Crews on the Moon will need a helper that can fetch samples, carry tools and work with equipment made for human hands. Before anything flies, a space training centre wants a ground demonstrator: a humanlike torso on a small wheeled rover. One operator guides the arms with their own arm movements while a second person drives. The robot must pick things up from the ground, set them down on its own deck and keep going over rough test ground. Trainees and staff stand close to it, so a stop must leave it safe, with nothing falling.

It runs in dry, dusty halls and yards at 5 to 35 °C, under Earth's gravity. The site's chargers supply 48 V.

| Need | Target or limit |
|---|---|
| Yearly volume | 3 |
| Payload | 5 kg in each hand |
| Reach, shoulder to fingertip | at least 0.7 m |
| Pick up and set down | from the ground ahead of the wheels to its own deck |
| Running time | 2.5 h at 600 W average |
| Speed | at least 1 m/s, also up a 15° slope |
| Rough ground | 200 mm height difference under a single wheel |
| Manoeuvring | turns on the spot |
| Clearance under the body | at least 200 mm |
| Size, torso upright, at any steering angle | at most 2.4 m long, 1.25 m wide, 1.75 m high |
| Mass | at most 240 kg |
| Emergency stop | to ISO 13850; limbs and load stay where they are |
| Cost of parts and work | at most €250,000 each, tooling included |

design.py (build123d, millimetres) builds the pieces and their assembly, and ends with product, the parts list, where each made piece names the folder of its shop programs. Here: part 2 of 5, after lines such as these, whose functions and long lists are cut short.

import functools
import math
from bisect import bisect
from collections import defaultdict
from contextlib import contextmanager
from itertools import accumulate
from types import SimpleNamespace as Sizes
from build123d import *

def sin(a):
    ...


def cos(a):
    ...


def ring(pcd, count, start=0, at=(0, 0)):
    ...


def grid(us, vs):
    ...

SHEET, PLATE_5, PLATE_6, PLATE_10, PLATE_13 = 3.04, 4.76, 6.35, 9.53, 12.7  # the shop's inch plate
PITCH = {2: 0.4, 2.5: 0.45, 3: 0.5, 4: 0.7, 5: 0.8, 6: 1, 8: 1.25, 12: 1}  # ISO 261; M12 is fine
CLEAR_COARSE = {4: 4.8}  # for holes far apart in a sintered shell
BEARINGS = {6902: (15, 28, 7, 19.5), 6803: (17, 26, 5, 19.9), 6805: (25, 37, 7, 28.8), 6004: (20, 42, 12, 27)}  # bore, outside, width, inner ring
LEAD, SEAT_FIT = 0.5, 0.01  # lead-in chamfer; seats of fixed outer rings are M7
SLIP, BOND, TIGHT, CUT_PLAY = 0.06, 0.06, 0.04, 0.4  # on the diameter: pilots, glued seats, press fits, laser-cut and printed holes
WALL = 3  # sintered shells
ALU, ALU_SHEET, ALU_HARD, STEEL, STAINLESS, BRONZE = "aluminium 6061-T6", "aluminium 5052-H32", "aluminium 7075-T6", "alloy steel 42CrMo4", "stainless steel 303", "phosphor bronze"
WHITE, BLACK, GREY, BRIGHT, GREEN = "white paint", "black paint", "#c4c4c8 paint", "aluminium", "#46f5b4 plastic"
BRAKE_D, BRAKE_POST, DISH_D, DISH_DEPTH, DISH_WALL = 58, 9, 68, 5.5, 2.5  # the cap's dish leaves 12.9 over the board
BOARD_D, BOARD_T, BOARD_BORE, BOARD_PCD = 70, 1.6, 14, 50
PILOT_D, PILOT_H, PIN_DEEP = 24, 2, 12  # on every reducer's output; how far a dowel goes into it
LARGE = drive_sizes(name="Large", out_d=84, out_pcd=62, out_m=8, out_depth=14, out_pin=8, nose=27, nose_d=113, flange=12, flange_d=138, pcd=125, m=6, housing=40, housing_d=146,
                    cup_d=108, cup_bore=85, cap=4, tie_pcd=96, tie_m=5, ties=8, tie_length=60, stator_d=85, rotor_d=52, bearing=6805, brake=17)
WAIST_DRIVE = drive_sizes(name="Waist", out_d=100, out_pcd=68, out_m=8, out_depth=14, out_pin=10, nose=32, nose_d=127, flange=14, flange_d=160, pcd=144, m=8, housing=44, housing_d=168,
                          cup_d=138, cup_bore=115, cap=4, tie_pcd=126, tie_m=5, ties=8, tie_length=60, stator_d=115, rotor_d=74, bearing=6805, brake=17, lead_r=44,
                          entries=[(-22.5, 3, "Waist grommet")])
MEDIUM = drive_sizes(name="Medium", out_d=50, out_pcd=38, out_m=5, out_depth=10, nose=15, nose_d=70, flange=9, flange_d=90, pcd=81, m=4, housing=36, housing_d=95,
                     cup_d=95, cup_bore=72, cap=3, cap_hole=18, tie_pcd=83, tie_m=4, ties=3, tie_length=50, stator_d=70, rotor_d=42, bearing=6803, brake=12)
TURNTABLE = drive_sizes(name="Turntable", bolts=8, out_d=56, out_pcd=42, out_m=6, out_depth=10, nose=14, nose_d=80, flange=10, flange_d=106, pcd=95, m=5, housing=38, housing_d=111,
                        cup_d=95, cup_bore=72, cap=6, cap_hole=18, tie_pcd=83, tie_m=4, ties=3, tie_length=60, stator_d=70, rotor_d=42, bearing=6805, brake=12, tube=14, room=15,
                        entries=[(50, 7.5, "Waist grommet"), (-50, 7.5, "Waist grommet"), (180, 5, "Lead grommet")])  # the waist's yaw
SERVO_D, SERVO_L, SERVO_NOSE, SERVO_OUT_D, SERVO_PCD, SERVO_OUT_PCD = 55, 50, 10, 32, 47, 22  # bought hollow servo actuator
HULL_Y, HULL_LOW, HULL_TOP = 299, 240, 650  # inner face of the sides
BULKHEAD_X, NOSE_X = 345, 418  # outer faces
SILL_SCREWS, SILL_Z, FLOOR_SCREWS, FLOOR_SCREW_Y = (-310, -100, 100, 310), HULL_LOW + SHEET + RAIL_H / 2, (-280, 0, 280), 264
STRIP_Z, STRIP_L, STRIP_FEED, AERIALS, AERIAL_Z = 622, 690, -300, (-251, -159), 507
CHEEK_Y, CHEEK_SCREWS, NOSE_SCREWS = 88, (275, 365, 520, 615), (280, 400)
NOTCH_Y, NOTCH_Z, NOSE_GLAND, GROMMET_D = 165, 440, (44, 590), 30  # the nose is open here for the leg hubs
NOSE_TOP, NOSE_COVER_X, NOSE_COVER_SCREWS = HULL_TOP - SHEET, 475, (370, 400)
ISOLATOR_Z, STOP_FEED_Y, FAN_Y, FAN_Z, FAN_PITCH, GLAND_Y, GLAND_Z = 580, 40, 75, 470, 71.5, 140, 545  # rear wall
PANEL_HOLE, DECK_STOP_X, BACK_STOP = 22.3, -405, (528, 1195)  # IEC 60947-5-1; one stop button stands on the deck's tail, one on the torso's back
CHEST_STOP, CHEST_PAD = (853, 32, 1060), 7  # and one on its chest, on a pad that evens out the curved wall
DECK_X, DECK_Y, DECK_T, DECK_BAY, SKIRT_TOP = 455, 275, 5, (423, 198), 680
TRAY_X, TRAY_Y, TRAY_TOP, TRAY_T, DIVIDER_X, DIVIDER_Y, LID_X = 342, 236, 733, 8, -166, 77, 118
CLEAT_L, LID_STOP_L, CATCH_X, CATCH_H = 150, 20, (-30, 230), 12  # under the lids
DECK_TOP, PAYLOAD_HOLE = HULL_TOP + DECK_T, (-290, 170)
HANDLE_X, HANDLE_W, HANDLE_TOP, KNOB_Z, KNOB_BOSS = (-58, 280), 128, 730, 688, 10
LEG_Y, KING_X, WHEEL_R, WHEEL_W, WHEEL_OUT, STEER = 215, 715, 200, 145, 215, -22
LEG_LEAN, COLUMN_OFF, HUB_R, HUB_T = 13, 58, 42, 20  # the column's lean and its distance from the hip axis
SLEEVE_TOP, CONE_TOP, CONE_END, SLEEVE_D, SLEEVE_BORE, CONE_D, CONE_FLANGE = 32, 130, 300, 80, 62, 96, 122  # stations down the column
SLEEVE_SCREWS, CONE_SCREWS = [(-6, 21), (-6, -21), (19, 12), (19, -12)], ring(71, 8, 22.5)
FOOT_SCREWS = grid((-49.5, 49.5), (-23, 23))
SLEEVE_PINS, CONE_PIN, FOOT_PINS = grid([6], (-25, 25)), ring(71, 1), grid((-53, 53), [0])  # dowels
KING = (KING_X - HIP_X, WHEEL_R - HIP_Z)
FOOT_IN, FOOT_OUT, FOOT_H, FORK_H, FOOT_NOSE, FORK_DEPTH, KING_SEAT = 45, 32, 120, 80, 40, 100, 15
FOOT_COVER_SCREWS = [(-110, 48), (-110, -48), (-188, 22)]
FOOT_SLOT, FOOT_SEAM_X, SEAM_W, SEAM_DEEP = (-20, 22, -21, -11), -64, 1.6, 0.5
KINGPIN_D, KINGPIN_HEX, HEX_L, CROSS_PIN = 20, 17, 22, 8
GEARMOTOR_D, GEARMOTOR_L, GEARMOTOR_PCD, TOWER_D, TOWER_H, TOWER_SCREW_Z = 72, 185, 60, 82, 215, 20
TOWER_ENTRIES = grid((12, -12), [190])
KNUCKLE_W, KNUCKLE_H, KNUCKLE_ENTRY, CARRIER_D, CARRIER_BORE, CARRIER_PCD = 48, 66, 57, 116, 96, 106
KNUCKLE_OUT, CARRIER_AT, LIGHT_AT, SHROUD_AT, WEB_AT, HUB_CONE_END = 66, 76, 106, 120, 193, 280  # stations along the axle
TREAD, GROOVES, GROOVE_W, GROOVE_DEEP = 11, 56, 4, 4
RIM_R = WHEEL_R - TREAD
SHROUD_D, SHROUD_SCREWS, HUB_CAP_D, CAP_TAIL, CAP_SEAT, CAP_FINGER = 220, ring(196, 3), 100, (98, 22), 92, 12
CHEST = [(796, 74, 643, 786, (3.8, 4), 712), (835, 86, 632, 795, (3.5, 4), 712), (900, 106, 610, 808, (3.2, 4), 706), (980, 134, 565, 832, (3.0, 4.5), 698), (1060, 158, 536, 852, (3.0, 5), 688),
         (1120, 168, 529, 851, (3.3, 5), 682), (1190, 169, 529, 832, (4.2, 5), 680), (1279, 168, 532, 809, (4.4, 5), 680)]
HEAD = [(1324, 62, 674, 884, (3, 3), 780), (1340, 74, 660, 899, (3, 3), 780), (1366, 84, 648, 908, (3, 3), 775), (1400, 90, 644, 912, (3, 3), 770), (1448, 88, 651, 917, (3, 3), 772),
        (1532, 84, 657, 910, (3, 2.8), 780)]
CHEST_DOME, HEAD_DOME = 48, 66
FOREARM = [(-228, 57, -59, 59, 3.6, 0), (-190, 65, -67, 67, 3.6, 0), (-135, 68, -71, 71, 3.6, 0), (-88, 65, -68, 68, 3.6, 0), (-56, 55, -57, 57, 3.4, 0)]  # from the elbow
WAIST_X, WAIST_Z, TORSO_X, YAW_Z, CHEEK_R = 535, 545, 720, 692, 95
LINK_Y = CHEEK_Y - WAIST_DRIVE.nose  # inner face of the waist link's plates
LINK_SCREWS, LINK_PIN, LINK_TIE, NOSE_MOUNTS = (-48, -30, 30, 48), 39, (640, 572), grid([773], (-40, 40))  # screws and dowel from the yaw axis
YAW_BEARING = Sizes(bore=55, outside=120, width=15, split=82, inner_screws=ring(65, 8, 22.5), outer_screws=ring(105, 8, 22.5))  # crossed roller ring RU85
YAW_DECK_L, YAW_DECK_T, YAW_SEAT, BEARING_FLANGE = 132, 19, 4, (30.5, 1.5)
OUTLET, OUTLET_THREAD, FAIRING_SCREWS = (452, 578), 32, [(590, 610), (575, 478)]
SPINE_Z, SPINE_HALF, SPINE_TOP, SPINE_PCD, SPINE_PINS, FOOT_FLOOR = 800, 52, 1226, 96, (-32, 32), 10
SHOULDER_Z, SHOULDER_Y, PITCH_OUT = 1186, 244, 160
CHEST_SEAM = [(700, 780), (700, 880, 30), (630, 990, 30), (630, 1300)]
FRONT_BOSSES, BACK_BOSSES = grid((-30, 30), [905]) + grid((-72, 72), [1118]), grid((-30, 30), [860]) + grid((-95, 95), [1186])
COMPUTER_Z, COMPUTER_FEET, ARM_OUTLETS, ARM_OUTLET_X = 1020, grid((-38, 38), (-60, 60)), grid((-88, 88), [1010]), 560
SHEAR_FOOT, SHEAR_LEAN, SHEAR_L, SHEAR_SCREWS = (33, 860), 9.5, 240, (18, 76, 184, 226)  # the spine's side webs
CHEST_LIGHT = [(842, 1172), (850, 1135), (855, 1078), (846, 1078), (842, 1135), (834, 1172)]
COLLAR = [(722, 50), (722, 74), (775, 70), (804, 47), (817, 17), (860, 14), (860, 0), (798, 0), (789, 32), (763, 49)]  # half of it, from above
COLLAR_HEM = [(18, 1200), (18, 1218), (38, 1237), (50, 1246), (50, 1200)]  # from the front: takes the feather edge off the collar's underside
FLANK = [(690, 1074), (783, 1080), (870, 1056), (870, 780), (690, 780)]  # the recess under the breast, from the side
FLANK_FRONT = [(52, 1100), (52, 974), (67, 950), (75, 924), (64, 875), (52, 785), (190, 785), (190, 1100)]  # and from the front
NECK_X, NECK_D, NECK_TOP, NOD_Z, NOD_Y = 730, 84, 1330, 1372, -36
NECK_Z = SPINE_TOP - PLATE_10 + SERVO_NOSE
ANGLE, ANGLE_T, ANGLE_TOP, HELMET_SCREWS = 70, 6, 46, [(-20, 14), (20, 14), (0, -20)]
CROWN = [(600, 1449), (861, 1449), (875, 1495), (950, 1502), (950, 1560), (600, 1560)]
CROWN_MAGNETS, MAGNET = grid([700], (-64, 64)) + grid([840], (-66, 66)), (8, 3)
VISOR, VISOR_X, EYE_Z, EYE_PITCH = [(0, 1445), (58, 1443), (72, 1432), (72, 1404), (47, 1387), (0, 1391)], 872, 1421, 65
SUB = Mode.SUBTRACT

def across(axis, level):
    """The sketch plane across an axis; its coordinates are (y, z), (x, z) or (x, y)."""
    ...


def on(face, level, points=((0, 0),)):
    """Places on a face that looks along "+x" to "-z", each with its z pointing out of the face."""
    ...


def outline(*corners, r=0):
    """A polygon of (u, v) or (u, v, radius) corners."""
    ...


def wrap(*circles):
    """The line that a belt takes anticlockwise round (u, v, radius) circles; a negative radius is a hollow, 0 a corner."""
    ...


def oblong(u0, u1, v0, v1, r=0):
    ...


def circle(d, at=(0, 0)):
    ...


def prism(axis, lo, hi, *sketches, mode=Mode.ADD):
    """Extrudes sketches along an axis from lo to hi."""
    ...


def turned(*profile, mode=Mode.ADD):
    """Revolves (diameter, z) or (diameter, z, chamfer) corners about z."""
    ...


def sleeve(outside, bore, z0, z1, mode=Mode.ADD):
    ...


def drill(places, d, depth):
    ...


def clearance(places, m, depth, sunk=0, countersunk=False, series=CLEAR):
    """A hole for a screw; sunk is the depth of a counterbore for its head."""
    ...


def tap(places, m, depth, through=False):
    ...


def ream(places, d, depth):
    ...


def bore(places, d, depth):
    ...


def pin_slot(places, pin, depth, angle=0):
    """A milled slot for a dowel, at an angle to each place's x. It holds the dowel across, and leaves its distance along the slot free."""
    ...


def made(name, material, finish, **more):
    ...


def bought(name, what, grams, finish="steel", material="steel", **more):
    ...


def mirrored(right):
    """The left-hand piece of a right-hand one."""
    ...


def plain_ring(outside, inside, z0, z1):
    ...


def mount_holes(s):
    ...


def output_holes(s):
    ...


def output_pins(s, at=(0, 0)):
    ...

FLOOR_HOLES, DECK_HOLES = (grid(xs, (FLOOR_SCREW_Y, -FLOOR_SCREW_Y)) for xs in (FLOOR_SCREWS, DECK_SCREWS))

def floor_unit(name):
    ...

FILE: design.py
for _name, _what, _grams, _finish in (("Battery", "lithium-ion battery 48 V 40 Ah with protection board and thermistors", 12500, "#24467a plastic"),
                                      ("Hull computer", "fanless computer 12 V 45 W with four CAN ports, three Ethernet ports and inertial sensor", 1300, BLACK),
                                      ("Converter", "DC converter 48 V to 24 V and 12 V, 240 W, with a fuse for each outlet", 500, "aluminium"),
                                      ("Contactor", "two-pole DC contactor, 100 A and 10 A, coil 24 V 2 W, with precharge resistor", 400, "black plastic"),
                                      ("Brake chopper", "brake chopper for a 48 V rail with its resistor, on at 57 V, 1500 W briefly", 450, "aluminium"),
                                      ("Fuse", "fuse 80 A 58 V in its holder", 90, "black plastic"), ("Safety relay", "two-channel safety relay 24 V 3 W with radio stop receiver", 250, "yellow plastic"),
                                      ("Radio", "wireless data link 12 V 8 W", 250, GREY),
                                      ("Distribution", "power and CAN distribution block 48 V 100 A, with fused branches of 5 to 60 A and a control rail", 700, "black plastic")):
    bought(_name, _what, _grams, _finish, "aluminium")(functools.partial(floor_unit, _name))


def panel_unit(head):
    """A unit for a 22.3 panel hole, panel face at z = 0."""
    with BuildPart() as p:
        turned((0, -40), (20, -40), (20, -16), (22, -16), (22, 0), (30, 0), *head)
    return p.part


PANEL_THREAD = dict(d=22, pitch=1.5, to=[0, 0, -16], male=True, **{"from": [0, 0, 0]})
bought("Stop button", "emergency stop mushroom switch 22 mm, two break contacts, 24 V", 60, "red plastic", "PA6", threads=[PANEL_THREAD])(lambda: panel_unit([(30, 10), (20, 10), (20, 18), (40, 18), (40, 30, 5), (0, 30)]))
bought("Isolator", "battery isolator switch 22 mm, 100 A", 120, "black plastic", "PA6", threads=[PANEL_THREAD])(lambda: panel_unit([(30, 8), (24, 8), (24, 24, 2), (0, 24)]))
bought("Charge socket", "charging socket 22 mm, 48 V 20 A, keyed, with cap", 50, "black plastic", "PA6", threads=[PANEL_THREAD])(lambda: panel_unit([(30, 12, 2), (0, 12)]))


def panel_nut(thread, flats):
    with BuildPart() as p:
        prism("z", -5, 0, outline(*ring(flats / cos(30), 6)))
        sleeve(thread, 0, -5, 0, mode=SUB)
    return p.part


for _name, _thread, _flats, _grams in (("Panel nut", 22, 27, 8), ("Outlet nut", OUTLET_THREAD, 36, 13)):
    bought(_name, f"panel nut M{_thread}x1.5", _grams, "brass", "brass", threads=[dict(PANEL_THREAD, d=_thread, male=False, to=[0, 0, -5])])(functools.partial(panel_nut, _thread, _flats))


@bought("Fan", "fan 80 x 80 x 25, 24 V 2 W, with filter and finger guard", 85, "black plastic", "PBT-GF30")
def make_fan():
    with BuildPart() as p:
        prism("z", 0, 25, oblong(-40, 40, -40, 40, 4))
        sleeve(76, 32, 0, 25, mode=SUB)
        prism("z", 21, 25, oblong(-39, 39, -2, 2), oblong(-2, 2, -39, 39), *[circle(d + 2) - circle(d - 2) for d in (46, 61)])
        clearance(on("+z", 25, ring(FAN_PITCH / cos(45), 4, 45)), 4, 25)
    return p.part


@bought("Aerial", "stick aerial 2.4 GHz with knuckle and bulkhead connector", 25, "black plastic", "ABS", threads=[{"male": True, "d": 8, "pitch": 1.25, "from": [0, 0, 0], "to": [0, 0, -8]}])
def make_aerial():
    with BuildPart() as p:
        turned((0, -8), (8, -8), (8, 0), (13, 0), (13, 4), (9, 4), (9, 16), (12, 16), (12, 50, 2), (0, 50))
        with Locations(Pos(0, 0, 42) * Rot(0, 90, 0)):
            Cone(5.5, 2.5, 160, align=(Align.CENTER, Align.CENTER, Align.MIN))
    return p.part


@bought("Hull light", "green LED strip 12 V 4 W in a diffuser, self-adhesive", 40, GREEN, "silicone")
def make_hull_light():
    with BuildPart() as p:
        prism("y", -1.5, 1.5, oblong(-STRIP_L / 2, STRIP_L / 2, -4.5, 4.5, 4))
    return p.part


# ================================================================ deck
def abs_plate(length, width, thickness):
    with BuildPart() as p:
        prism("z", 0, thickness, oblong(-length / 2, length / 2, -width / 2, width / 2))
    return p.part


@made("Deck base", "ABS", "black plastic")
def make_deck_base():
    with BuildPart() as p:
        prism("z", 0, DECK_T, oblong(-DECK_X, DECK_X, -DECK_Y, DECK_Y, 12))
        prism("z", 0, DECK_T, oblong(DECK_BAY[0], DECK_X + 5, -DECK_BAY[1], DECK_BAY[1], 2), mode=SUB)
        drill(on("+z", DECK_T, [(DECK_STOP_X, 0)]), PANEL_HOLE, DECK_T)
        clearance(on("+z", DECK_T, DECK_HOLES), 5, DECK_T, countersunk=True)
        drill(on("+z", DECK_T, [PAYLOAD_HOLE]), GROMMET_D, DECK_T)
    return p.part


TRAY_H = TRAY_TOP - DECK_TOP
make_tray_side = made("Tray side", "ABS", "black plastic")(lambda: abs_plate(2 * TRAY_X, TRAY_H, TRAY_T))
make_tray_wall = made("Tray wall", "ABS", "black plastic")(lambda: abs_plate(2 * (TRAY_Y - TRAY_T), TRAY_H, TRAY_T))
make_tray_divider = made("Tray divider", "ABS", "black plastic")(lambda: abs_plate(TRAY_X - TRAY_T + DIVIDER_X, TRAY_H, TRAY_T))
make_lid_pad = made("Lid pad", "ABS", "#85878c plastic")(lambda: abs_plate(36, 56, 4))
make_lid_cleat = made("Lid cleat", "ABS", "black plastic")(lambda: abs_plate(CLEAT_L, 2 * (TRAY_Y - TRAY_T) - 1, 4))
make_lid_stop = made("Lid stop", "ABS", "black plastic")(lambda: abs_plate(LID_STOP_L, 300, 4))
bought("Lid catch", "catch 40 x 14 x 12 with a ferrite magnet, 25 N", 14, "black plastic", "ferrite magnet")(lambda: abs_plate(40, 14, CATCH_H))
bought("Lid strike", "steel strike plate 30 x 12 x 1", 3)(lambda: abs_plate(30, 12, 1))


@made("Front lid", "ABS", "#3c3e44 plastic")
def make_front_lid():
    half = [(TRAY_X, TRAY_Y, 3), (LID_X + 30, TRAY_Y, 2), (LID_X + 30, 190, 2), (LID_X + 75, 190, 2), (LID_X + 75, 160, 2), (LID_X, 160, 2)]
    with BuildPart() as p:
        prism("z", 0, 4, outline(*half, *[(x, -y, r) for x, y, r in half[::-1]]))
    return p.part


@made("Middle lid", "ABS", "#3c3e44 plastic")
def make_middle_lid():
    with BuildPart() as p:
        prism("z", 0, 4, oblong(-140, 140, -TRAY_Y, TRAY_Y, 3))
    return p.part


def skirt(length, screw_way=False):
    """A sloped rail beside the tray; its outer foot is at y = 0."""
    width, height = DECK_Y - TRAY_Y - 1, SKIRT_TOP - DECK_TOP
    with BuildPart() as p:
        prism("x", -length / 2, length / 2, outline((0, 0), (width, 0), (width, height), (20, height, 2), (0, 6, 2)))
        prism("z", 0, height - 12, oblong(-length / 2 + 4, length / 2 - 4, 14, width - 4, 3), mode=SUB)
        if screw_way:
            drill(on("+z", height, [(0, DECK_Y - FLOOR_SCREW_Y)]), 13, height)
    return p.part


REAR_SKIRT = (-DECK_X + 8, HANDLE_X[0] - HANDLE_W / 2 - 1)
MID_SKIRT = (HANDLE_X[0] + HANDLE_W / 2 + 1, HANDLE_X[1] - HANDLE_W / 2 - 1)
make_rear_skirt = made("Rear skirt", "PA12", BLACK)(lambda: skirt(REAR_SKIRT[1] - REAR_SKIRT[0], screw_way=True))
make_middle_skirt = made("Middle skirt", "PA12", BLACK)(lambda: skirt(MID_SKIRT[1] - MID_SKIRT[0]))
make_end_skirt = made("End skirt", "PA12", BLACK)(lambda: skirt(390))


@made("Corner block", "PA12", BLACK)
def make_corner_block():
    with BuildPart() as p:
        prism("y", -37, 37, outline((0, 0), (104, 0), (104, 16, 2), (84, 36, 2), (52, 36, 2), (48, 24), (0, 24)))
        prism("z", 0, 12, oblong(5, 99, -32, 32, 3), mode=SUB)
    return p.part


@made("Handle", "PA12", BLACK)
def make_handle():
    """A bracket with a grip loop; its back, at y = 0, lies on the tray's side."""
    half, top, out = HANDLE_W / 2, HANDLE_TOP - DECK_TOP, TRAY_Y - DECK_Y
    with BuildPart() as p:
        prism("y", -5, 0, oblong(-half, half, 0, top))
        for x in (-half, half - 5):
            prism("x", x, x + 5, outline((0, 0), (out, 0), (-18, top - 10), (0, top - 10)))
        prism("z", top - 10, top, outline((-half, 0), (-half, -46, 14), (half, -46, 14), (half, 0)))
        prism("z", top - 10, top, oblong(-half + 12, half - 12, -35, -8, 7), mode=SUB)
        prism("y", -KNOB_BOSS, -5, circle(16, (0, KNOB_Z - DECK_TOP)))
        drill(on("-y", -KNOB_BOSS, [(0, KNOB_Z - DECK_TOP)]), 5, KNOB_BOSS)
    return p.part


@bought("Latch knob", "knob 24 mm with M4 stud, stainless", 30, "chrome", "stainless steel", threads=[{"male": True, "d": 4, "pitch": PITCH[4], "from": [0, 0, 0], "to": [0, 0, -7]}])
def make_latch_knob():  # a fixed knob; screws hold the deck, and magnetic catches the lids
    with BuildPart() as p:
        turned((0, -7), (4, -7, LEAD), (4, 0), (9, 0), (9, 13), (24, 13, 1), (24, 25, 3), (0, 25))
    return p.part


# ================================================================ legs
HUB_OUT = HULL_Y - LARGE.nose - LEG_Y
COLUMN = Rot(0, -LEG_LEAN, 0) * Pos(COLUMN_OFF, 0, 0)  # z runs up the column
FOOT_SEAT = Pos(-KING[0], 0, -KING[1]) * COLUMN * Pos(0, 0, -CONE_END)  # from the kingpin's middle


@made("Leg hub", ALU, BLACK)
def make_leg_hub():
    """z is the hip axis. Either flat side takes the column, so one piece serves all corners."""
    seat, top, far = SLEEVE_TOP, HUB_OUT + 32, COLUMN_OFF + 32
    with BuildPart() as p:
        prism("z", 0, top, outline((36, -seat), (far, -seat, 8), (far, seat, 8), (36, seat)))
        prism("z", HUB_T, top, circle(82), mode=SUB)
        prism("z", 0, HUB_T, outline((-HUB_R, -HUB_R, HUB_R), (6, -HUB_R, 30), (30, -seat, 12), (40, -seat), (40, seat), (30, seat, 12), (6, HUB_R, 30), (-HUB_R, HUB_R, HUB_R)))
        prism("z", top - 60, top, oblong(50, far - 7, -11, 11, 8), mode=SUB)
        bore(on("-z", 0), PILOT_D, HUB_T)
        clearance(on("+z", HUB_T, output_holes(LARGE)), 8, HUB_T)
        pin_slot(on("-z", 0, output_pins(LARGE)), LARGE.out_pin, HUB_T, 90)  # radial: the pilot centres the hub, the dowels clock and drive it
        for face, level in (("+y", seat), ("-y", -seat)):
            tap(on(face, level, [(COLUMN_OFF + u, HUB_OUT + v) for u, v in SLEEVE_SCREWS]), 8, 15)
            ream(on(face, level, [(COLUMN_OFF + u, HUB_OUT + v) for u, v in SLEEVE_PINS]), 5.98, 12)
    return p.part


@made("Leg sleeve", ALU, "chrome")
def make_leg_sleeve():
    low = SLEEVE_TOP - CONE_TOP
    with BuildPart() as p:
        turned((0, 0), (SLEEVE_D, 0, 6), (SLEEVE_D, low + 6), (SLEEVE_D + 8, low + 6, 1), (SLEEVE_D + 8, low, LEAD), (SLEEVE_BORE, low, LEAD), (SLEEVE_BORE, -12), (0, -12))
        clearance(on("+z", 0, SLEEVE_SCREWS), 8, 12)
        ream(on("+z", 0, SLEEVE_PINS), 6.03, 12)
        tap(on("-z", low, CONE_SCREWS), 5, 14)
        ream(on("-z", low, CONE_PIN), 3.98, 8)
    return p.part


@made("Leg cone", ALU, WHITE)
def make_leg_cone():
    low = CONE_TOP - CONE_END
    with BuildPart() as p:
        turned((54, 3), (SLEEVE_BORE - SLIP, 3, LEAD), (SLEEVE_BORE - SLIP, 0), (CONE_D - 7, 0, 1), (CONE_D, low + 8), (CONE_FLANGE, low + 8, 1), (CONE_FLANGE, low, LEAD), (CONE_D - 7, low, LEAD), (82, -8), (54, -8))
        clearance(on("+z", 0, CONE_SCREWS), 5, 8)
        ream(on("+z", 0, CONE_PIN), 4.03, 8)
        clearance(on("-z", low, FOOT_SCREWS), 6, 8)
        ream(on("-z", low, FOOT_PINS), 6.03, 8)
    return p.part


@made("Foot right", ALU, WHITE)
def make_foot_right():
    """Beam and fork, about the middle of the kingpin; open toward the wheel."""
    heel, toe = [(FOOT_SEAT * Pos(x, 0, 0)).position for x in (-CONE_FLANGE / 2, CONE_FLANGE / 2)]
    h, gap = FOOT_H / 2, FORK_H / 2
    with BuildPart() as p:
        prism("y", -FOOT_OUT, FOOT_IN, outline((heel.X, heel.Z, 2), (heel.X + 22, -4, 20), (-132, -h, 30), (FOOT_NOSE, -h, 3), (FOOT_NOSE, h, 3), (toe.X + 22, h, 12), (toe.X, toe.Z, 2)))
        prism("y", -FOOT_OUT, FOOT_IN - 7, outline((-FORK_DEPTH, -gap, 10), (FOOT_NOSE + 1, -gap), (FOOT_NOSE + 1, gap), (-FORK_DEPTH, gap, 10)),
              outline((-179, 34), (-179, 0), (-134, -40), (-108, -40), (-108, 34), r=10), mode=SUB)
        bore(on("+z", h) + on("-z", -h), BEARINGS[6004][1] - SEAT_FIT, KING_SEAT)
        drill(on("+z", h - KING_SEAT) + on("-z", KING_SEAT - h), 30, h - KING_SEAT - gap)
        clearance(on("+z", h, ring(GEARMOTOR_PCD, 4, 45)), 5, h - gap)
        drill(on("-z", -h, ring(GEARMOTOR_PCD, 4, 45)), 10, h - gap)  # lets the gearmotor's screws and their key through
        tap([FOOT_SEAT * Pos(u, v, 0) for u, v in FOOT_SCREWS], 6, 14)
        ream([FOOT_SEAT * Pos(u, v, 0) for u, v in FOOT_PINS], 5.98, 12)
        tap(on("-y", -FOOT_OUT, FOOT_COVER_SCREWS), 4, 10)
        prism("y", FOOT_IN - 7, FOOT_IN, oblong(*FOOT_SLOT, 4.9), mode=SUB)
        prism("y", FOOT_IN - SEAM_DEEP, FOOT_IN, oblong(FOOT_SEAM_X - SEAM_W / 2, FOOT_SEAM_X + SEAM_W / 2, -h, h), mode=SUB)
    return p.part


make_foot_left = mirrored(make_foot_right)


@made("Foot cover", ALU_SHEET, WHITE)
def make_foot_cover():
    with BuildPart() as p:
        prism("y", -0.76, 0.76, outline((-201, 42), (-189, -2), (-130, -55), (-102, -55), (-102, 55), (-147, 55), r=5))
        clearance(on("-y", -0.76, FOOT_COVER_SCREWS), 4, 1.52)
    return p.part


KING_BEARING = FOOT_H / 2 - KING_SEAT
KING_END = KING_BEARING + BEARINGS[6004][2]
KING_TOP = KING_END + 31


def hexagon(flats):
    return outline(*ring(flats / cos(30), 6))


@made("Kingpin", STEEL, "blackened steel")
def make_kingpin():
    """Only the lower bearing, which takes the thrust, is a press fit. The shank slides through the knuckle and the upper bearing;
    that ring, and the hexagon in the gearmotor's output, take retaining compound against backlash."""
    seat, shank, tip = KINGPIN_D + 0.01, KINGPIN_D - 0.03, KINGPIN_D - 0.2
    with BuildPart() as p:
        turned((0, -KING_END - 5), (26, -KING_END - 5, 1), (26, -KING_END), (seat, -KING_END), (seat, -KING_BEARING), (shank, 1 - KING_BEARING), (shank, KING_END), (tip, KING_END + 1), (tip, KING_TOP, 1.8), (0, KING_TOP))
        prism("z", KING_TOP - HEX_L, KING_TOP, circle(KINGPIN_D + 2) - hexagon(KINGPIN_HEX - SLIP), mode=SUB)
        ream(on("+x", KINGPIN_D / 2 + 0.01), CROSS_PIN, KINGPIN_D + 0.02)
    return p.part


GEARMOTOR = "planetary gearmotor 72 mm, brushless 48 V 150 W, 160:1, hexagon bore 17, with absolute SPI encoders on motor and output and a spring-applied brake 24 V 6 W, 0.8 N m"


@bought("Steering gearmotor", GEARMOTOR, 2500, BLACK)
def make_steering_gearmotor():
    with BuildPart() as p:
        turned((32, -3), (BEARINGS[6004][1] - SLIP, -3, LEAD), (BEARINGS[6004][1] - SLIP, 0), (GEARMOTOR_D, 0, LEAD), (GEARMOTOR_D, 95), (60, 95), (60, GEARMOTOR_L), (0, GEARMOTOR_L), (0, 30.1), (28.1, 30.1), (28.1, 0), (32, 0))
        prism("z", GEARMOTOR_L, GEARMOTOR_L + BRAKE_POST, *[circle(6, at) for at in ring(BOARD_PCD, 3)])
        tap(on("+z", GEARMOTOR_L + BRAKE_POST, ring(BOARD_PCD, 3)), 3, 8)
        tap(on("-z", 0, ring(GEARMOTOR_PCD, 4, 45)), 5, 12)
        tap(on("+y", GEARMOTOR_D / 2, [(0, TOWER_SCREW_Z)]) + on("-y", -GEARMOTOR_D / 2, [(0, TOWER_SCREW_Z)]), 4, 9)
    return p.part


@bought("Steering output", GEARMOTOR, 90)
def make_steering_output():
    with BuildPart() as p:
        prism("z", 0.5, 30, circle(28))
        prism("z", 0.5, 30, hexagon(KINGPIN_HEX), mode=SUB)
        sleeve(KINGPIN_D, 0, 0.5, KING_TOP - HEX_L - FOOT_H / 2 + 0.5, mode=SUB)
    return p.part


@made("Steering tower", "PA12", "#23262b paint")
def make_steering_tower():
    """Covers the gearmotor and its board; the box toward the leg holds the plugs."""
    r, box = TOWER_D / 2, 105
    with BuildPart() as p:
        prism("z", 0, TOWER_H, circle(TOWER_D))
        prism("z", box, TOWER_H - 6, oblong(-80, 0, -28, 28, 6))
        chamfer(p.edges().group_by(Axis.Z)[-1], 1.5)
        prism("z", 0, 30, circle(GEARMOTOR_D + CUT_PLAY), mode=SUB)
        prism("z", 30, TOWER_H - WALL, circle(TOWER_D - 2 * WALL), mode=SUB)
        prism("z", box + WALL, TOWER_H - 6 - WALL, oblong(WALL - 80, 0, WALL - 28, 28 - WALL, 3), mode=SUB)
        drill(on("-x", -80, TOWER_ENTRIES), 14, WALL)
        drill(on("-z", box, [(-58, 0)]), 9, WALL)
        for face, s in (("+y", 1), ("-y", -1)):
            clearance(on(face, s * r, [(0, TOWER_SCREW_Z)]), 4, 6, sunk=1.5)
    return p.part


@made("Knuckle", ALU, WHITE)
def make_knuckle():
    """z is the axle, x the kingpin."""
    with BuildPart() as p:
        prism("z", -KNUCKLE_W / 2, KNUCKLE_OUT, oblong(-KNUCKLE_H / 2, KNUCKLE_H / 2, -KNUCKLE_W / 2, KNUCKLE_W / 2, 6))
        prism("z", KNUCKLE_OUT, CARRIER_AT, circle(CARRIER_D))
        prism("z", CARRIER_AT, CARRIER_AT + 3, circle(CARRIER_BORE - SLIP))
        prism("z", 24, CARRIER_AT + 3, oblong(-25, 25, -16, 16, 8), mode=SUB)
        ream(on("+x", KNUCKLE_H / 2), KINGPIN_D, KNUCKLE_H)
        ream(on("+y", KNUCKLE_W / 2), CROSS_PIN - 0.02, KNUCKLE_W)
        clearance(on("+z", CARRIER_AT, ring(CARRIER_PCD, 6, 30)), 5, CARRIER_AT - KNUCKLE_OUT)
        drill(on("+x", KNUCKLE_H / 2, [(0, KNUCKLE_ENTRY)]), 12, 12)
    return p.part


CARRIER_FLOOR = WEB_AT - MEDIUM.nose


@made("Hub carrier", ALU, WHITE)
def make_hub_carrier():
    end, thin = CARRIER_FLOOR + PLATE_10, CARRIER_BORE + 8
    with BuildPart() as p:
        turned((CARRIER_BORE, CARRIER_AT, LEAD), (CARRIER_D, CARRIER_AT, LEAD), (CARRIER_D, LIGHT_AT - 12), (136, LIGHT_AT - 3), (136, LIGHT_AT), (thin, LIGHT_AT), (thin, end, 1),
               (MEDIUM.nose_d + SLIP, end), (MEDIUM.nose_d + SLIP, CARRIER_FLOOR, LEAD), (CARRIER_BORE, CARRIER_FLOOR))
        tap(on("-z", CARRIER_AT, ring(CARRIER_PCD, 6, 30)), 5, 13)
        clearance(on("+z", end, mount_holes(MEDIUM)), 4, PLATE_10)
        drill(on("+x", CARRIER_D / 2, [(0, CARRIER_AT + 10)]), 6, 12)
    return p.part


make_hub_light = bought("Hub light", "green LED ring 12 V 2 W, 146 mm", 45, GREEN, "acrylic")(lambda: plain_ring(146, 126, LIGHT_AT, LIGHT_AT + 9))
WHEEL_SPAN = (WHEEL_OUT - WHEEL_W / 2, WHEEL_OUT + WHEEL_W / 2)
WEB_OUT = WEB_AT + PLATE_6


@made("Rim", ALU_SHEET, BLACK)
def make_rim():
    with BuildPart() as p:
        sleeve(2 * RIM_R, 2 * (RIM_R - SHEET), *WHEEL_SPAN)
    return p.part


@made("Wheel web", ALU_SHEET, BLACK)
def make_wheel_web():
    window = outline((122, -38), (158, -56), (170, 0, 150), (158, 56), (122, 38), r=10)
    with BuildPart() as p:
        prism("z", WEB_AT, WEB_OUT, circle(2 * (RIM_R - SHEET) - 0.1))
        prism("z", WEB_AT, WEB_OUT, *[Rot(0, 0, 30 + 60 * k) * window for k in range(6)], mode=SUB)
        ream(on("-z", WEB_AT), PILOT_D, PLATE_6)
        clearance(on("+z", WEB_OUT, output_holes(MEDIUM)), 5, PLATE_6)
        clearance(on("+z", WEB_OUT, SHROUD_SCREWS), 4, PLATE_6)
    return p.part


@made("Tyre", "rubber NR", "#303034 rubber")
def make_tyre():
    groove = oblong(WHEEL_R - GROOVE_DEEP, WHEEL_R + 2, -GROOVE_W / 2, GROOVE_W / 2)
    with BuildPart() as p:
        sleeve(2 * WHEEL_R, 2 * RIM_R + 0.1, *WHEEL_SPAN)
        prism("z", *WHEEL_SPAN, *[Rot(0, 0, 360 * (k + 0.5) / GROOVES) * groove for k in range(GROOVES)], mode=SUB)
    return p.part


@made("Wheel shroud", "PA12", BLACK)
def make_wheel_shroud():
    """Runs close round the carrier as a labyrinth against dust."""
    with BuildPart() as p:
        turned((107, SHROUD_AT), (SHROUD_D, SHROUD_AT, 6), (SHROUD_D, WEB_AT), (SHROUD_D - 5, WEB_AT), (SHROUD_D - 5, SHROUD_AT + WALL, 4), (112, SHROUD_AT + WALL), (112, SHROUD_AT + 14), (107, SHROUD_AT + 14))
        prism("z", SHROUD_AT + 1, WEB_AT, *[circle(12, at) for at in SHROUD_SCREWS])
        clearance(on("-z", SHROUD_AT, SHROUD_SCREWS), 4, WEB_AT - SHROUD_AT)
    return p.part


@made("Hub cone", "PA12", BLACK)
def make_hub_cone():
    top = HUB_CONE_END
    with BuildPart() as p:
        prism("y", -2, 2, outline((70, WEB_OUT), (167, WEB_OUT), (167, WEB_OUT + 10), (62, WEB_OUT + 56)))
        rib = p.part
        add([Rot(0, 0, 60 * k) * rib for k in range(1, 6)])
        turned((144, WEB_OUT), (150, WEB_OUT), (128, top - 24), (122, top - 22), (108, top), (CAP_SEAT, top, 1), (CAP_SEAT, top - CAP_FINGER), (CAP_SEAT + 5, top - CAP_FINGER), (CAP_SEAT + 5, top - WALL),
               (104, top - WALL), (118, top - 24), (122, top - 27))
        prism("z", WEB_OUT, WEB_OUT + 16, *[circle(13, at) for at in SHROUD_SCREWS])
        drill(on("-z", WEB_OUT, SHROUD_SCREWS), 5, 12)
    return p.part


@made("Hub cap", "PA12", WHITE)
def make_hub_cap():
    """Six fingers bend 0.5 and snap behind the cone's collar: 15 degrees lead them in, 40 let them out when the tail is pulled."""
    top, (reach, width) = HUB_CONE_END, CAP_TAIL
    finger, barb, catch = CAP_SEAT - CUT_PLAY, CAP_SEAT + 1, top - CAP_FINGER + 0.2
    with BuildPart() as p:
        turned((0, top + 4), (HUB_CAP_D, top + 4, 1.5), (HUB_CAP_D, top), (finger, top), (finger, catch), (barb, catch - 0.85), (barb, catch - 1.5), (barb - 2, catch - 5.2), (89, catch - 5.2), (89, top + 1.5), (0, top + 1.5))
        prism("z", catch - 6, top, *[Rot(0, 0, 30 + 60 * k) * oblong(38, 48, -16, 16) for k in range(6)], mode=SUB)
        prism("z", top, top + 4, outline((-46, -width / 2), (-46, width / 2), (-reach, width / 2, 6), (-reach, -width / 2, 6)))
    return p.part


# ================================================================ sculpted bodies
UPRIGHT = Plane((0, 0, 0), x_dir=(0, 0, 1), z_dir=(1, 0, 0))

def section(x, y0, y1, z0, z1, n, mid):
    """The outline across X at x. n: 2 is an ellipse, 3 full, 6 nearly square."""
    y, half, edges = (y0 + y1) / 2, (y1 - y0) / 2, []
    for high, power in zip((z1 - mid, z0 - mid), n):
        turns = [k * math.pi / 400 for k in range(401)]
        rise = [abs(math.sin(t)) ** (2 / power) if 0 < k < 400 else 0 for k, t in enumerate(turns)]
        fine = [Vector(x, y + half * math.copysign(abs(math.cos(t)) ** (2 / power), math.cos(t)), mid + high * r) for t, r in zip(turns, rise)]
        run = [0, *accumulate((b - a).length for a, b in zip(fine, fine[1:]))]
        spots = [(bisect(run, s := run[-1] * k / 12) - 1, s) for k in range(1, 12)]
        points = [fine[0], *(fine[i] + (fine[i + 1] - fine[i]) * ((s - run[i]) / (run[i + 1] - run[i])) for i, s in spots), fine[-1]]
        ways = [Vector(0, 0, way * high).normalized() * (run[-1] / 12) for way in (1, -1)]
        edges.append(Edge.make_spline(points, ways, parameters=list(range(13)), scale=False))
    return Wire(edges)


def domed(s, depth):
    """Rows that close the end s over depth."""
    x, y0, y1, z0, z1, n, mid = s
    return [(x - depth * (1 - math.sqrt(1 - f * f)), y0 * f, y1 * f, mid + (z0 - mid) * f, mid + (z1 - mid) * f, n, mid) for f in (1, 0.99, 0.97, 0.93, 0.87, 0.8, 0.7, 0.6, 0.5, 0.4, 0.3, 0.2, 0.12)]


def even(rows):
    """Rows at even steps, on curves that pass through the given ones and never overshoot them."""
    flat = [(*r[:5], *(r[5] if isinstance(r[5], tuple) else (r[5], r[5])), r[6]) for r in rows]
    steps = [math.hypot(b[0] - a[0], max(abs(v - u) for u, v in zip(a[1:5], b[1:5]))) for a, b in zip(flat, flat[1:])]
    rates = [[(v - u) / h for u, v in zip(a, b)] for a, b, h in zip(flat, flat[1:], steps)]
    slopes = [rates[0], *([2 * p * q / (p + q) if p * q > 0 else 0 for p, q in zip(a, b)] for a, b in zip(rates, rates[1:])), rates[-1]]
    out, count = [], min(max(round(sum(steps) / 18), 10), 32)
    for i in range(count):
        s, k = i * sum(steps) / (count - 1), 0
        while k < len(steps) - 1 and s > steps[k]:
            s, k = s - steps[k], k + 1
        t, h = s / steps[k], steps[k]
        r = [(1 + 2 * t) * (1 - t) ** 2 * a + t * (1 - t) ** 2 * h * p + t * t * (3 - 2 * t) * b + t * t * (t - 1) * h * q for a, b, p, q in zip(flat[k], flat[k + 1], slopes[k], slopes[k + 1])]
        out.append((*r[:5], (r[5], r[6]), r[7]))
    return out


@functools.cache
def skin(name, depth=0.0):
    """The solid that lies `depth` under a skin (over it, if negative). It runs 1 past the open ends of the skin itself."""
    rows, dome = {"chest": (CHEST, CHEST_DOME), "head": (HEAD, HEAD_DOME), "forearm": (FOREARM, None)}[name]
    rows, past = [(z, depth - w, w - depth, back + depth, front - depth, n, mid) for z, w, back, front, n, mid in rows], bool(depth)
    last = rows.pop()
    rows[0] = (rows[0][0] - past, *rows[0][1:])
    rows += domed((last[0] - depth, *last[1:]), dome - depth) if dome else [(last[0] + past, *last[1:])]
    return Solid.make_loft([UPRIGHT * section(*r) for r in even(rows)])


# ================================================================ waist
WAIST = (WAIST_X, WAIST_Z)
YAW_SEAT_Z = YAW_Z - YAW_BEARING.width
YAW_DECK = YAW_SEAT_Z + YAW_SEAT - YAW_DECK_T  # underside of the waist deck, top of the link's plates
YAW_OUT, LINK_MID = YAW_DECK + TURNTABLE.nose, LINK_Y + PLATE_13 / 2


def cheek(right):
    front, low, high = NOSE_X - SHEET, WAIST_Z - CHEEK_R, WAIST_Z + CHEEK_R
    t = PLATE_13 / 2
    with BuildPart() as p:
        prism("y", -t, t, outline((BULKHEAD_X, HULL_LOW + 5), (front, HULL_LOW + 5), (front, low, 2), (WAIST_X + CHEEK_R, low, CHEEK_R), (WAIST_X + CHEEK_R, high, CHEEK_R),
                                  (NOSE_COVER_X - 5, high, 2), (NOSE_COVER_X - 5, NOSE_TOP), (BULKHEAD_X, NOSE_TOP)))
        prism("y", -t, t, oblong(368, 396, 300, 380, 13), oblong(368, 420, 465, 600, 20), mode=SUB)
        tap(on("-x", BULKHEAD_X, grid([0], CHEEK_SCREWS)), 6, 14)
        tap(on("+x", front, grid([0], NOSE_SCREWS)), 5, 11)
        tap(on("+z", NOSE_TOP, grid(NOSE_COVER_SCREWS, [0])), 4, 10)
        drill(on("+y", t, [OUTLET]), OUTLET_THREAD + CUT_PLAY, PLATE_13)
        tap(on("+y", t, FAIRING_SCREWS), 4, PLATE_13, through=True)
        ream(on("+y", t, [WAIST]), PILOT_D if right else BEARINGS[6902][1] - SEAT_FIT, PLATE_13)  # the reducer's pilot on the right, a flanged 6902 bearing on the left
        if right:
            clearance(on("+y", t, ring(WAIST_DRIVE.out_pcd, 6, 0, WAIST)), 8, PLATE_13)
            pin_slot(on("+y", t, output_pins(WAIST_DRIVE, WAIST)), WAIST_DRIVE.out_pin, PLATE_13, 90)  # radial, about the pilot
    return p.part


make_drive_cheek = made("Drive cheek", ALU, WHITE)(lambda: cheek(True))
make_bearing_cheek = made("Bearing cheek", ALU, WHITE)(lambda: cheek(False))


@made("Waist fairing right", "PA12", WHITE)
def make_waist_fairing_right():
    corners = [(488, 470, 12), (604, 440, 25), (648, 505, 25), (640, 665, 20), (556, 678, 12), (488, 640, 12)]
    with BuildPart() as p:
        prism("y", -14, 0, outline(*corners))
        chamfer(p.edges().group_by(Axis.Y)[0], 4)
        prism("y", -11, 0, outline((493, 474), (602, 446), (643, 507), (635, 660), (557, 673), (493, 637), r=12), mode=SUB)
        prism("y", -11, 0, *[circle(13, at) for at in FAIRING_SCREWS])
        clearance(on("-y", -14, FAIRING_SCREWS), 4, 14, sunk=6)
    return p.part


make_waist_fairing_left = mirrored(make_waist_fairing_right)


@bought("Cable outlet", "angled bulkhead connector M32, 48 V, with three keyed sockets on separate contacts, one of 60 A", 110, "black plastic", "PA6",
        threads=[dict(PANEL_THREAD, d=OUTLET_THREAD, to=[0, 0, -18])])
def make_cable_outlet():
    with BuildPart() as p:
        turned((26, -18), (OUTLET_THREAD, -18), (OUTLET_THREAD, 0), (66, 0), (66, 12, 3), (52, 12), (52, 56, 6), (0, 56), (0, 4), (26, 4))
        drill(on("+x", 26, [(0, 32)]) + on("-x", -26, [(0, 32)]), 26, 6)
    return p.part


def link_plate(right):
    t, back, front = PLATE_13 / 2, TORSO_X - YAW_DECK_L / 2, TORSO_X + 56
    with BuildPart() as p:
        prism("y", -t, t, wrap((*WAIST, 82), (700, 590, 30), (front, YAW_DECK - 16, 0), (front, YAW_DECK, 0), (back, YAW_DECK, 0)))
        prism("y", -t, t, circle(44, (692, 606)), *([circle(WAIST_DRIVE.nose_d + CUT_PLAY, WAIST)] if right else [circle(34, at) for at in ring(90, 6, 0, WAIST)]), mode=SUB)
        tap(on("+z", YAW_DECK, [(TORSO_X + u, 0) for u in LINK_SCREWS]), 6, 13)
        ream(on("+z", YAW_DECK, [(TORSO_X + LINK_PIN, 0)]), 5.03, 12)
        clearance(on("+y", t, [LINK_TIE]), 8, PLATE_13)
        clearance(on("+y", t, ring(WAIST_DRIVE.pcd, 6, 0, WAIST)), WAIST_DRIVE.m, PLATE_13) if right else ream(on("+y", t, [WAIST]), 20, PLATE_13)
    return p.part


make_drive_link = made("Waist drive plate", ALU, WHITE)(lambda: link_plate(True))
make_bearing_link = made("Waist bearing plate", ALU, WHITE)(lambda: link_plate(False))


@made("Waist tie", ALU, WHITE)
def make_waist_tie():
    with BuildPart() as p:
        turned((0, -LINK_Y), (24, -LINK_Y, LEAD), (24, LINK_Y, LEAD), (0, LINK_Y))
        tap(on("+z", LINK_Y) + on("-z", -LINK_Y), 8, 16)
    return p.part


@made("Waist trunnion", STAINLESS, "stainless steel")
def make_waist_trunnion():
    face, seat = LINK_Y + PLATE_13, CHEEK_Y - BEARING_FLANGE[1]
    with BuildPart() as p:
        turned((0, LINK_Y), (20 + TIGHT, LINK_Y, LEAD), (20 + TIGHT, face), (26, face), (26, seat - 2, 1), (18, seat - 2), (18, seat), (15.01, seat), (15.01, seat + 8, LEAD), (0, seat + 8))
    return p.part


def flanged_ring():
    (_, outside, width, split), (flange, thick) = BEARINGS[6902], BEARING_FLANGE
    with BuildPart() as p:
        turned((split + 0.1, 0), (flange, 0), (flange, thick), (outside, thick), (outside, width), (split + 0.1, width))
    return p.part


def yaw_ring(inner):
    b = YAW_BEARING
    with BuildPart() as p:
        sleeve(*((b.split, b.bore) if inner else (b.outside, b.split + 0.1)), -b.width, 0)
        tap(on("+z", 0, b.inner_screws), 5, b.width, through=True) if inner else clearance(on("+z", 0, b.outer_screws), 5, b.width, sunk=5.4)
    return p.part


TRUNNION_BEARING, ROLLER_RING = "sealed flanged ball bearing F6902, 15 x 28 x 7", "sealed crossed roller ring RU85, 55 x 120 x 15, static moment 1250 N m"
bought("Trunnion bearing inner", TRUNNION_BEARING, 7)(lambda: plain_ring(BEARINGS[6902][3], BEARINGS[6902][0], 0, BEARINGS[6902][2]))
bought("Trunnion bearing outer", TRUNNION_BEARING, 12)(flanged_ring)
bought("Turntable bearing inner", ROLLER_RING, 330)(lambda: yaw_ring(True))
bought("Turntable bearing outer", ROLLER_RING, 670)(lambda: yaw_ring(False))


def medium_seat(axis, start=0):
    """The bore and screw holes for a medium drive, in a plate that lies from 0 to PLATE_10 along the axis."""
    prism(axis, 0, PLATE_10, circle(MEDIUM.nose_d + CUT_PLAY), mode=SUB)
    clearance(on("+" + axis, PLATE_10, ring(MEDIUM.pcd, 6, start)), 4, PLATE_10)


YAW_DECK_SCREWS, YAW_DECK_PINS = grid(LINK_SCREWS, (LINK_MID, -LINK_MID)), grid([LINK_PIN], (LINK_MID, -LINK_MID))


@made("Waist deck", ALU, WHITE)
def make_waist_deck():
    """Lies on the link's plates. The roller ring on top bears the torso; the drive underneath only turns it."""
    half, floor = LINK_Y + PLATE_13, YAW_DECK_T - YAW_SEAT
    with BuildPart() as p:
        prism("z", 0, YAW_DECK_T, oblong(-YAW_DECK_L / 2, YAW_DECK_L / 2, -half, half, 10))
        bore(on("+z", YAW_DECK_T), YAW_BEARING.outside + SLIP, YAW_SEAT)
        bore(on("+z", floor), TURNTABLE.nose_d + SLIP, floor)
        clearance(on("+z", floor, mount_holes(TURNTABLE)), 5, floor, sunk=6)
        tap(on("+z", floor, YAW_BEARING.outer_screws), 5, floor, through=True)
        clearance(on("+z", YAW_DECK_T, YAW_DECK_SCREWS), 6, YAW_DECK_T)
        clearance(on("+z", YAW_DECK_T, [(x - TORSO_X, y) for x, y in NOSE_MOUNTS]), 4, YAW_DECK_T)
        ream(on("-z", 0, YAW_DECK_PINS), 4.98, 10)
    return p.part


SENSOR, RADOME = (770, 810, 575, 620), 2.4  # x from, x to, z from, z to; the wall before it is one wavelength of 77 GHz in nylon
SENSOR_FEED = YAW_OUT + TURNTABLE.z_board - TURNTABLE.entries[2][1]


@made("Waist nose", "PA12", WHITE)
def make_waist_nose():
    """Covers the yaw drive from the front, and is the radar's radome; its paint is free of metal."""
    x0, x1, z0, z1 = SENSOR
    with BuildPart() as p:
        prism("y", -52, 52, outline((744, z0), (x1, z0), (x1, z1), (x0 + 8, z1), (x0 + 8, 640), (x0 + 18, 644, 2), (x0 + 14, YAW_DECK), (744, YAW_DECK)))
        prism("z", z0, YAW_DECK, circle(TURNTABLE.cup_d + 2, (TORSO_X, 0)), mode=SUB)
        prism("z", YAW_OUT + TURNTABLE.z_housing - 1, YAW_DECK, circle(TURNTABLE.housing_d + 1, (TORSO_X, 0)), mode=SUB)
        prism("z", z0, z1, oblong(x0 + 8, x1 - RADOME, -46 - CUT_PLAY, 46 + CUT_PLAY, 2.5), mode=SUB)
        drill(on("+z", YAW_DECK, NOSE_MOUNTS), 5, 10)
        drill(on("-x", 744, [(0, SENSOR_FEED)]), 5, 36)
    return p.part


@bought("Range sensor", "short-range radar 77 GHz, 12 V 3 W, with CAN", 120, "black plastic", "PC")
def make_range_sensor():
    x0, x1, z0, z1 = SENSOR
    with BuildPart() as p:
        prism("z", z0, z1 + 1, oblong(x0 + 8, x1 - RADOME - CUT_PLAY, -46, 46, 3))
    return p.part


# ================================================================ chest
@made("Spine foot", ALU, BLACK)
def make_spine_foot():
    """Stands on the roller ring; its spigot reaches through the ring to the reducer's output."""
    h, low, spigot, land = SPINE_Z - YAW_Z, YAW_OUT - YAW_Z, YAW_BEARING.bore - SLIP, YAW_BEARING.split - 2
    with BuildPart() as p:
        turned((PILOT_D, low, LEAD), (spigot, low, LEAD), (spigot, 0), (land, 0), (land, 1), (86, 1, 1), (86, 14), (92, 26), (92, 46), (112, 56), (112, h, 1), (82, h, 1), (82, 40), (76, 22), (76, FOOT_FLOOR), (PILOT_D, FOOT_FLOOR))
        clearance(on("-z", low, output_holes(TURNTABLE)), 6, FOOT_FLOOR - low)
        clearance(on("-z", 0, YAW_BEARING.inner_screws), 5, FOOT_FLOOR)
        tap(on("+z", h, ring(SPINE_PCD, 4, 45)), 6, 14)
    return p.part


SPINE_BASE_SCREWS, NECK_DECK_SCREWS, MOUNT_SCREWS = (-18, 0, 18), (-34, 34), (-20, 20)
MOUNT_Y = PITCH_OUT - MEDIUM.nose


def spine_edges(spots, m):
    tap(on("+x", SPINE_HALF, spots) + on("-x", -SPINE_HALF, spots), m, 10)


@made("Spine base", ALU, BRIGHT)
def make_spine_base():
    pins = grid(SPINE_PINS, [PLATE_13 / 2])
    with BuildPart() as p:
        prism("z", 0, PLATE_13, oblong(-SPINE_HALF, SPINE_HALF, -52, 52, 8))
        drill(on("+z", PLATE_13), 40, PLATE_13)
        clearance(on("+z", PLATE_13, ring(SPINE_PCD, 4, 45)), 6, PLATE_13)
        spine_edges(grid(SPINE_BASE_SCREWS, [PLATE_13 / 2]), 5)
        ream(on("+x", SPINE_HALF, pins) + on("-x", -SPINE_HALF, pins), 5.98, 11)
    return p.part


@made("Shoulder mount", ALU, BRIGHT)
def make_shoulder_mount():
    with BuildPart() as p:
        prism("z", 0, PLATE_10, outline((SPINE_HALF, -28), (SPINE_HALF, 28), (28, 48), (-28, 48), (-SPINE_HALF, 28), (-SPINE_HALF, -28), (-28, -48), (28, -48)))
        medium_seat("z")
        spine_edges(grid(MOUNT_SCREWS, [PLATE_10 / 2]), 5)
    return p.part


@made("Neck deck", ALU, BRIGHT)
def make_neck_deck():
    at = (NECK_X - TORSO_X, 0)
    with BuildPart() as p:
        prism("z", 0, PLATE_10, oblong(-SPINE_HALF, SPINE_HALF, -42, 42, 2))
        drill(on("+z", PLATE_10, [at]), SERVO_OUT_D + 1, PLATE_10)
        clearance(on("+z", PLATE_10, ring(SERVO_PCD, 4, 45, at)), 3, PLATE_10, countersunk=True)
        spine_edges(grid(NECK_DECK_SCREWS, [PLATE_10 / 2]), 5)
    return p.part


@made("Spine web", ALU, BRIGHT)
def make_spine_web():
    """Closes the spine to a box, so that its two plates bend as one."""
    t = PLATE_10 / 2
    with BuildPart() as p:
        prism("y", -t, t, oblong(-SPINE_HALF, SPINE_HALF, 0, SHEAR_L, 2))
        prism("y", -t, t, *[circle(60, (0, z)) for z in (44, SHEAR_L / 2, SHEAR_L - 44)], mode=SUB)
        spine_edges(grid([0], SHEAR_SCREWS), 5)
    return p.part


SHEAR_HOLES = [(s * (SHEAR_FOOT[0] + z * sin(SHEAR_LEAN)), SHEAR_FOOT[1] + z * cos(SHEAR_LEAN)) for s in (1, -1) for z in SHEAR_SCREWS]
SPINE_SCREWS = SHEAR_HOLES + grid(SPINE_BASE_SCREWS, [SPINE_Z + PLATE_13 / 2]) + grid(NECK_DECK_SCREWS, [SPINE_TOP - PLATE_10 / 2]) + grid([s * (MOUNT_Y + PLATE_10 / 2) for s in (1, -1)], [SHOULDER_Z + v for v in MOUNT_SCREWS])
SPINE_DOWELS = grid(SPINE_PINS, [SPINE_Z + PLATE_13 / 2])  # they take the torso's sideways moment in shear


def spine_plate(front):
    edge = MOUNT_Y + PLATE_10
    half = [(42, SPINE_Z), (49, 900), (88, 1105), (edge, SHOULDER_Z - 30), (edge, SHOULDER_Z + 28), (90, SHOULDER_Z + 28), (50, SPINE_TOP)]
    with BuildPart() as p:
        prism("x", 0, PLATE_5, outline(*half, *[(-y, z) for y, z in half[::-1]], r=3))
        prism("x", 0, PLATE_5, oblong(-16, 16, 830, 930, 15), outline((-26, 950), (26, 950), (42, 1062), (-42, 1062), r=15), oblong(-52, 52, 1100, 1195, 20), mode=SUB)
        clearance(on("+x", PLATE_5, SPINE_SCREWS), 5, PLATE_5)
        ream(on("+x", PLATE_5, SPINE_DOWELS[:1]), 6.03, PLATE_5)
        pin_slot(on("+x", PLATE_5, SPINE_DOWELS[1:]), 6, PLATE_5)  # points at the round hole
        if front:
            clearance(on("+x", PLATE_5, FRONT_BOSSES), 4, PLATE_5)
        else:
            drill(on("+x", PLATE_5, FRONT_BOSSES), 12, PLATE_5)
            tap(on("+x", PLATE_5, BACK_BOSSES + [(u, COMPUTER_Z + v) for u, v in COMPUTER_FEET]), 4, PLATE_5, through=True)
    return p.part


make_front_spine = made("Front spine plate", ALU, BRIGHT)(lambda: spine_plate(True))
make_rear_spine = made("Rear spine plate", ALU, BRIGHT)(lambda: spine_plate(False))
SPINE_FRONT, SPINE_BACK = TORSO_X + SPINE_HALF + PLATE_5, TORSO_X - SPINE_HALF - PLATE_5


@bought("Chest computer", "fanless computer 48 V 30 W with a 60 A bus bar, fused outlets of 1 to 20 A, four CAN ports, 12 and 5 V converters and inertial sensor", 650, BLACK, "aluminium")
def make_chest_computer():
    with BuildPart() as p:
        prism("x", -4, 0, oblong(-52, 52, -67, 67, 4))
        prism("x", -45, -4, oblong(-52, 52, -52, 52, 4))
        clearance(on("-x", -4, COMPUTER_FEET), 4, 4)
    return p.part


def chest_shell(sx):
    """The chest's wall before or behind its seam."""
    half = outline(*[(x + 0.4 * sx, *rest) for x, *rest in CHEST_SEAM], *[(TORSO_X + 250 * sx, CHEST_SEAM[k][1]) for k in (-1, 0)])
    add((skin("chest") - skin("chest", WALL)) & Solid.extrude(across("y", -200) * half, (0, 400, 0)))


def bosses(spots, x0, x1, d):
    add([Solid.extrude(across("x", x0) * circle(d, at), (x1 - x0, 0, 0)) & skin("chest", WALL / 2) for at in spots])


@made("Chest shell", "PA12", WHITE)
def make_chest_shell():
    with BuildPart() as p:
        chest_shell(1)
        side = Solid.extrude(across("y", -200) * outline(*FLANK, r=10), (0, 400, 0))
        add([(side & Solid.extrude(across("x", 680) * outline(*[(s * y, z) for y, z in FLANK_FRONT], r=10), (200, 0, 0))) - skin("chest", 1) for s in (1, -1)], mode=SUB)
        bosses(FRONT_BOSSES, SPINE_FRONT, 900, 13)
        drill(on("-x", SPINE_FRONT, FRONT_BOSSES), 5, 10)
        prism("z", 1235, 1300, circle(NECK_D + 4, (NECK_X, 0)), *[oblong(645, 663, y - 5, y + 5, 4.9) for y in (-24, 0, 24)], mode=SUB)
        prism("y", -180, 180, circle(66, (TORSO_X, SHOULDER_Z)), mode=SUB)
        prism("x", 820, 870, oblong(-4 - BOND, 4 + BOND, CHEST_LIGHT[2][1], CHEST_LIGHT[0][1] + 0.6), mode=SUB)  # a glue line down each side of the light
        prism("x", CHEST_STOP[0] - CHEST_PAD, CHEST_STOP[0], circle(40, CHEST_STOP[1:]))
        drill(on("+x", CHEST_STOP[0], [CHEST_STOP[1:]]), PANEL_HOLE, CHEST_PAD + 1)
    return p.part


@made("Back shell", "PA12", WHITE)
def make_back_shell():
    with BuildPart() as p:
        chest_shell(-1)
        bosses(BACK_BOSSES, 500, SPINE_BACK, 15)
        bosses(ARM_OUTLETS, 500, ARM_OUTLET_X + 16, 26)
        prism("x", BACK_STOP[0], BACK_STOP[0] + DECK_T, circle(40, (0, BACK_STOP[1])))
        drill(on("-x", BACK_STOP[0], [(0, BACK_STOP[1])]), PANEL_HOLE, 8)
        clearance(on("-x", 500, BACK_BOSSES), 4, SPINE_BACK - 500, sunk=SPINE_BACK - 505, series=CLEAR_COARSE)
        prism("x", 500, 600, *[circle(18, at) for at in ARM_OUTLETS], *[oblong(-50, 50, z, z + 5, 2.4) for z in range(1080, 1150, 12)], mode=SUB)  # arm cables and vents
    return p.part


@made("Collar", "PA12", "#3a3a42 paint")
def make_collar():
    half = COLLAR[7:] + COLLAR[:6]
    with BuildPart() as p:
        prism("z", 1189, 1300, outline(*half, *[(x, -y) for x, y in half[:0:-1]], r=4))
        prism("x", 790, 870, *[outline(*[(s * y, z) for y, z in COLLAR_HEM]) for s in (1, -1)], mode=SUB)
        add(skin("chest", -2.2), mode=Mode.INTERSECT)
        add(skin("chest", -0.1), mode=SUB)
    return p.part


@bought("Chest light", "green LED light bar 12 V 1 W", 8, GREEN, "acrylic")
def make_chest_light():
    with BuildPart() as p:
        prism("y", -4, 4, outline(*CHEST_LIGHT))
    return p.part


# ================================================================ neck and head
@made("Neck", "PA12", WHITE)
def make_neck():
    top, nod = NECK_TOP - NECK_Z, NOD_Z - NECK_Z
    lug = NOD_Y + SERVO_NOSE
    with BuildPart() as p:
        turned((10, 0), (46, 0), (NECK_D, 20), (NECK_D, top, 1), (NECK_D - 8, top), (NECK_D - 8, 22), (44, 6), (10, 6))
        prism("y", lug - 6, lug, wrap((0, nod, 30), (-27, top, 0), (-27, top - 40, 0), (27, top - 40, 0), (27, top, 0)))
        drill(on("+y", lug, [(0, nod)]), SERVO_OUT_D + 1, 6)
        clearance(on("+y", lug, ring(SERVO_PCD, 4, 45, (0, nod))), 3, 6)
        clearance(on("-z", 0, ring(SERVO_OUT_PCD, 4, 45)), 4, 6)
    return p.part


@made("Head bracket", "aluminium 6063-T6", BRIGHT)
def make_head_bracket():
    y, z = NOD_Y - ANGLE_T, ANGLE_TOP
    with BuildPart() as p:
        prism("x", -28, 28, outline((y, z), (y, z - ANGLE), (NOD_Y, z - ANGLE), (NOD_Y, z - ANGLE_T), (y + ANGLE, z - ANGLE_T), (y + ANGLE, z)))
        clearance(on("-y", y, ring(SERVO_OUT_PCD, 4, 45)), 4, ANGLE_T)
        drill(on("-y", y), 10, ANGLE_T)
        tap(on("+z", z, HELMET_SCREWS), 4, ANGLE_T, through=True)
    return p.part


def visor_outline(inset):
    half = [(max(y - inset, 0), z + math.copysign(inset, EYE_Z - z)) for y, z in VISOR]
    return outline(*half, *[(-y, z) for y, z in half[-2:0:-1]], r=5)


def visor_lands(x, inset):
    (side, top), (_, low) = VISOR[2:4]
    prism("x", x, 940, *[oblong(s * (side - inset - 2), s * (side + 8), low + inset - 1, top - inset + 1) for s in (1, -1)], mode=SUB)


def magnet_lugs(face, level):
    """Lugs inside the wall where crown and helmet meet, each with a magnet's seat."""
    way = -int(face[0] + "1")
    add([Solid.extrude(across("z", level) * oblong(x - 7, x + 7, *sorted((y - math.copysign(7, y), 2 * y)), 5), (0, 0, 6 * way)) & skin("head", WALL / 2) for x, y in CROWN_MAGNETS])
    drill(on(face, level, CROWN_MAGNETS), MAGNET[0] + CUT_PLAY, MAGNET[1])


bought("Magnet", "neodymium magnet 8 x 3, 11 N", 1.1)(lambda: plain_ring(MAGNET[0], 0, -MAGNET[1], 0))
CROWN_Z, CROWN_LIFT = CROWN[0][1], 0.08
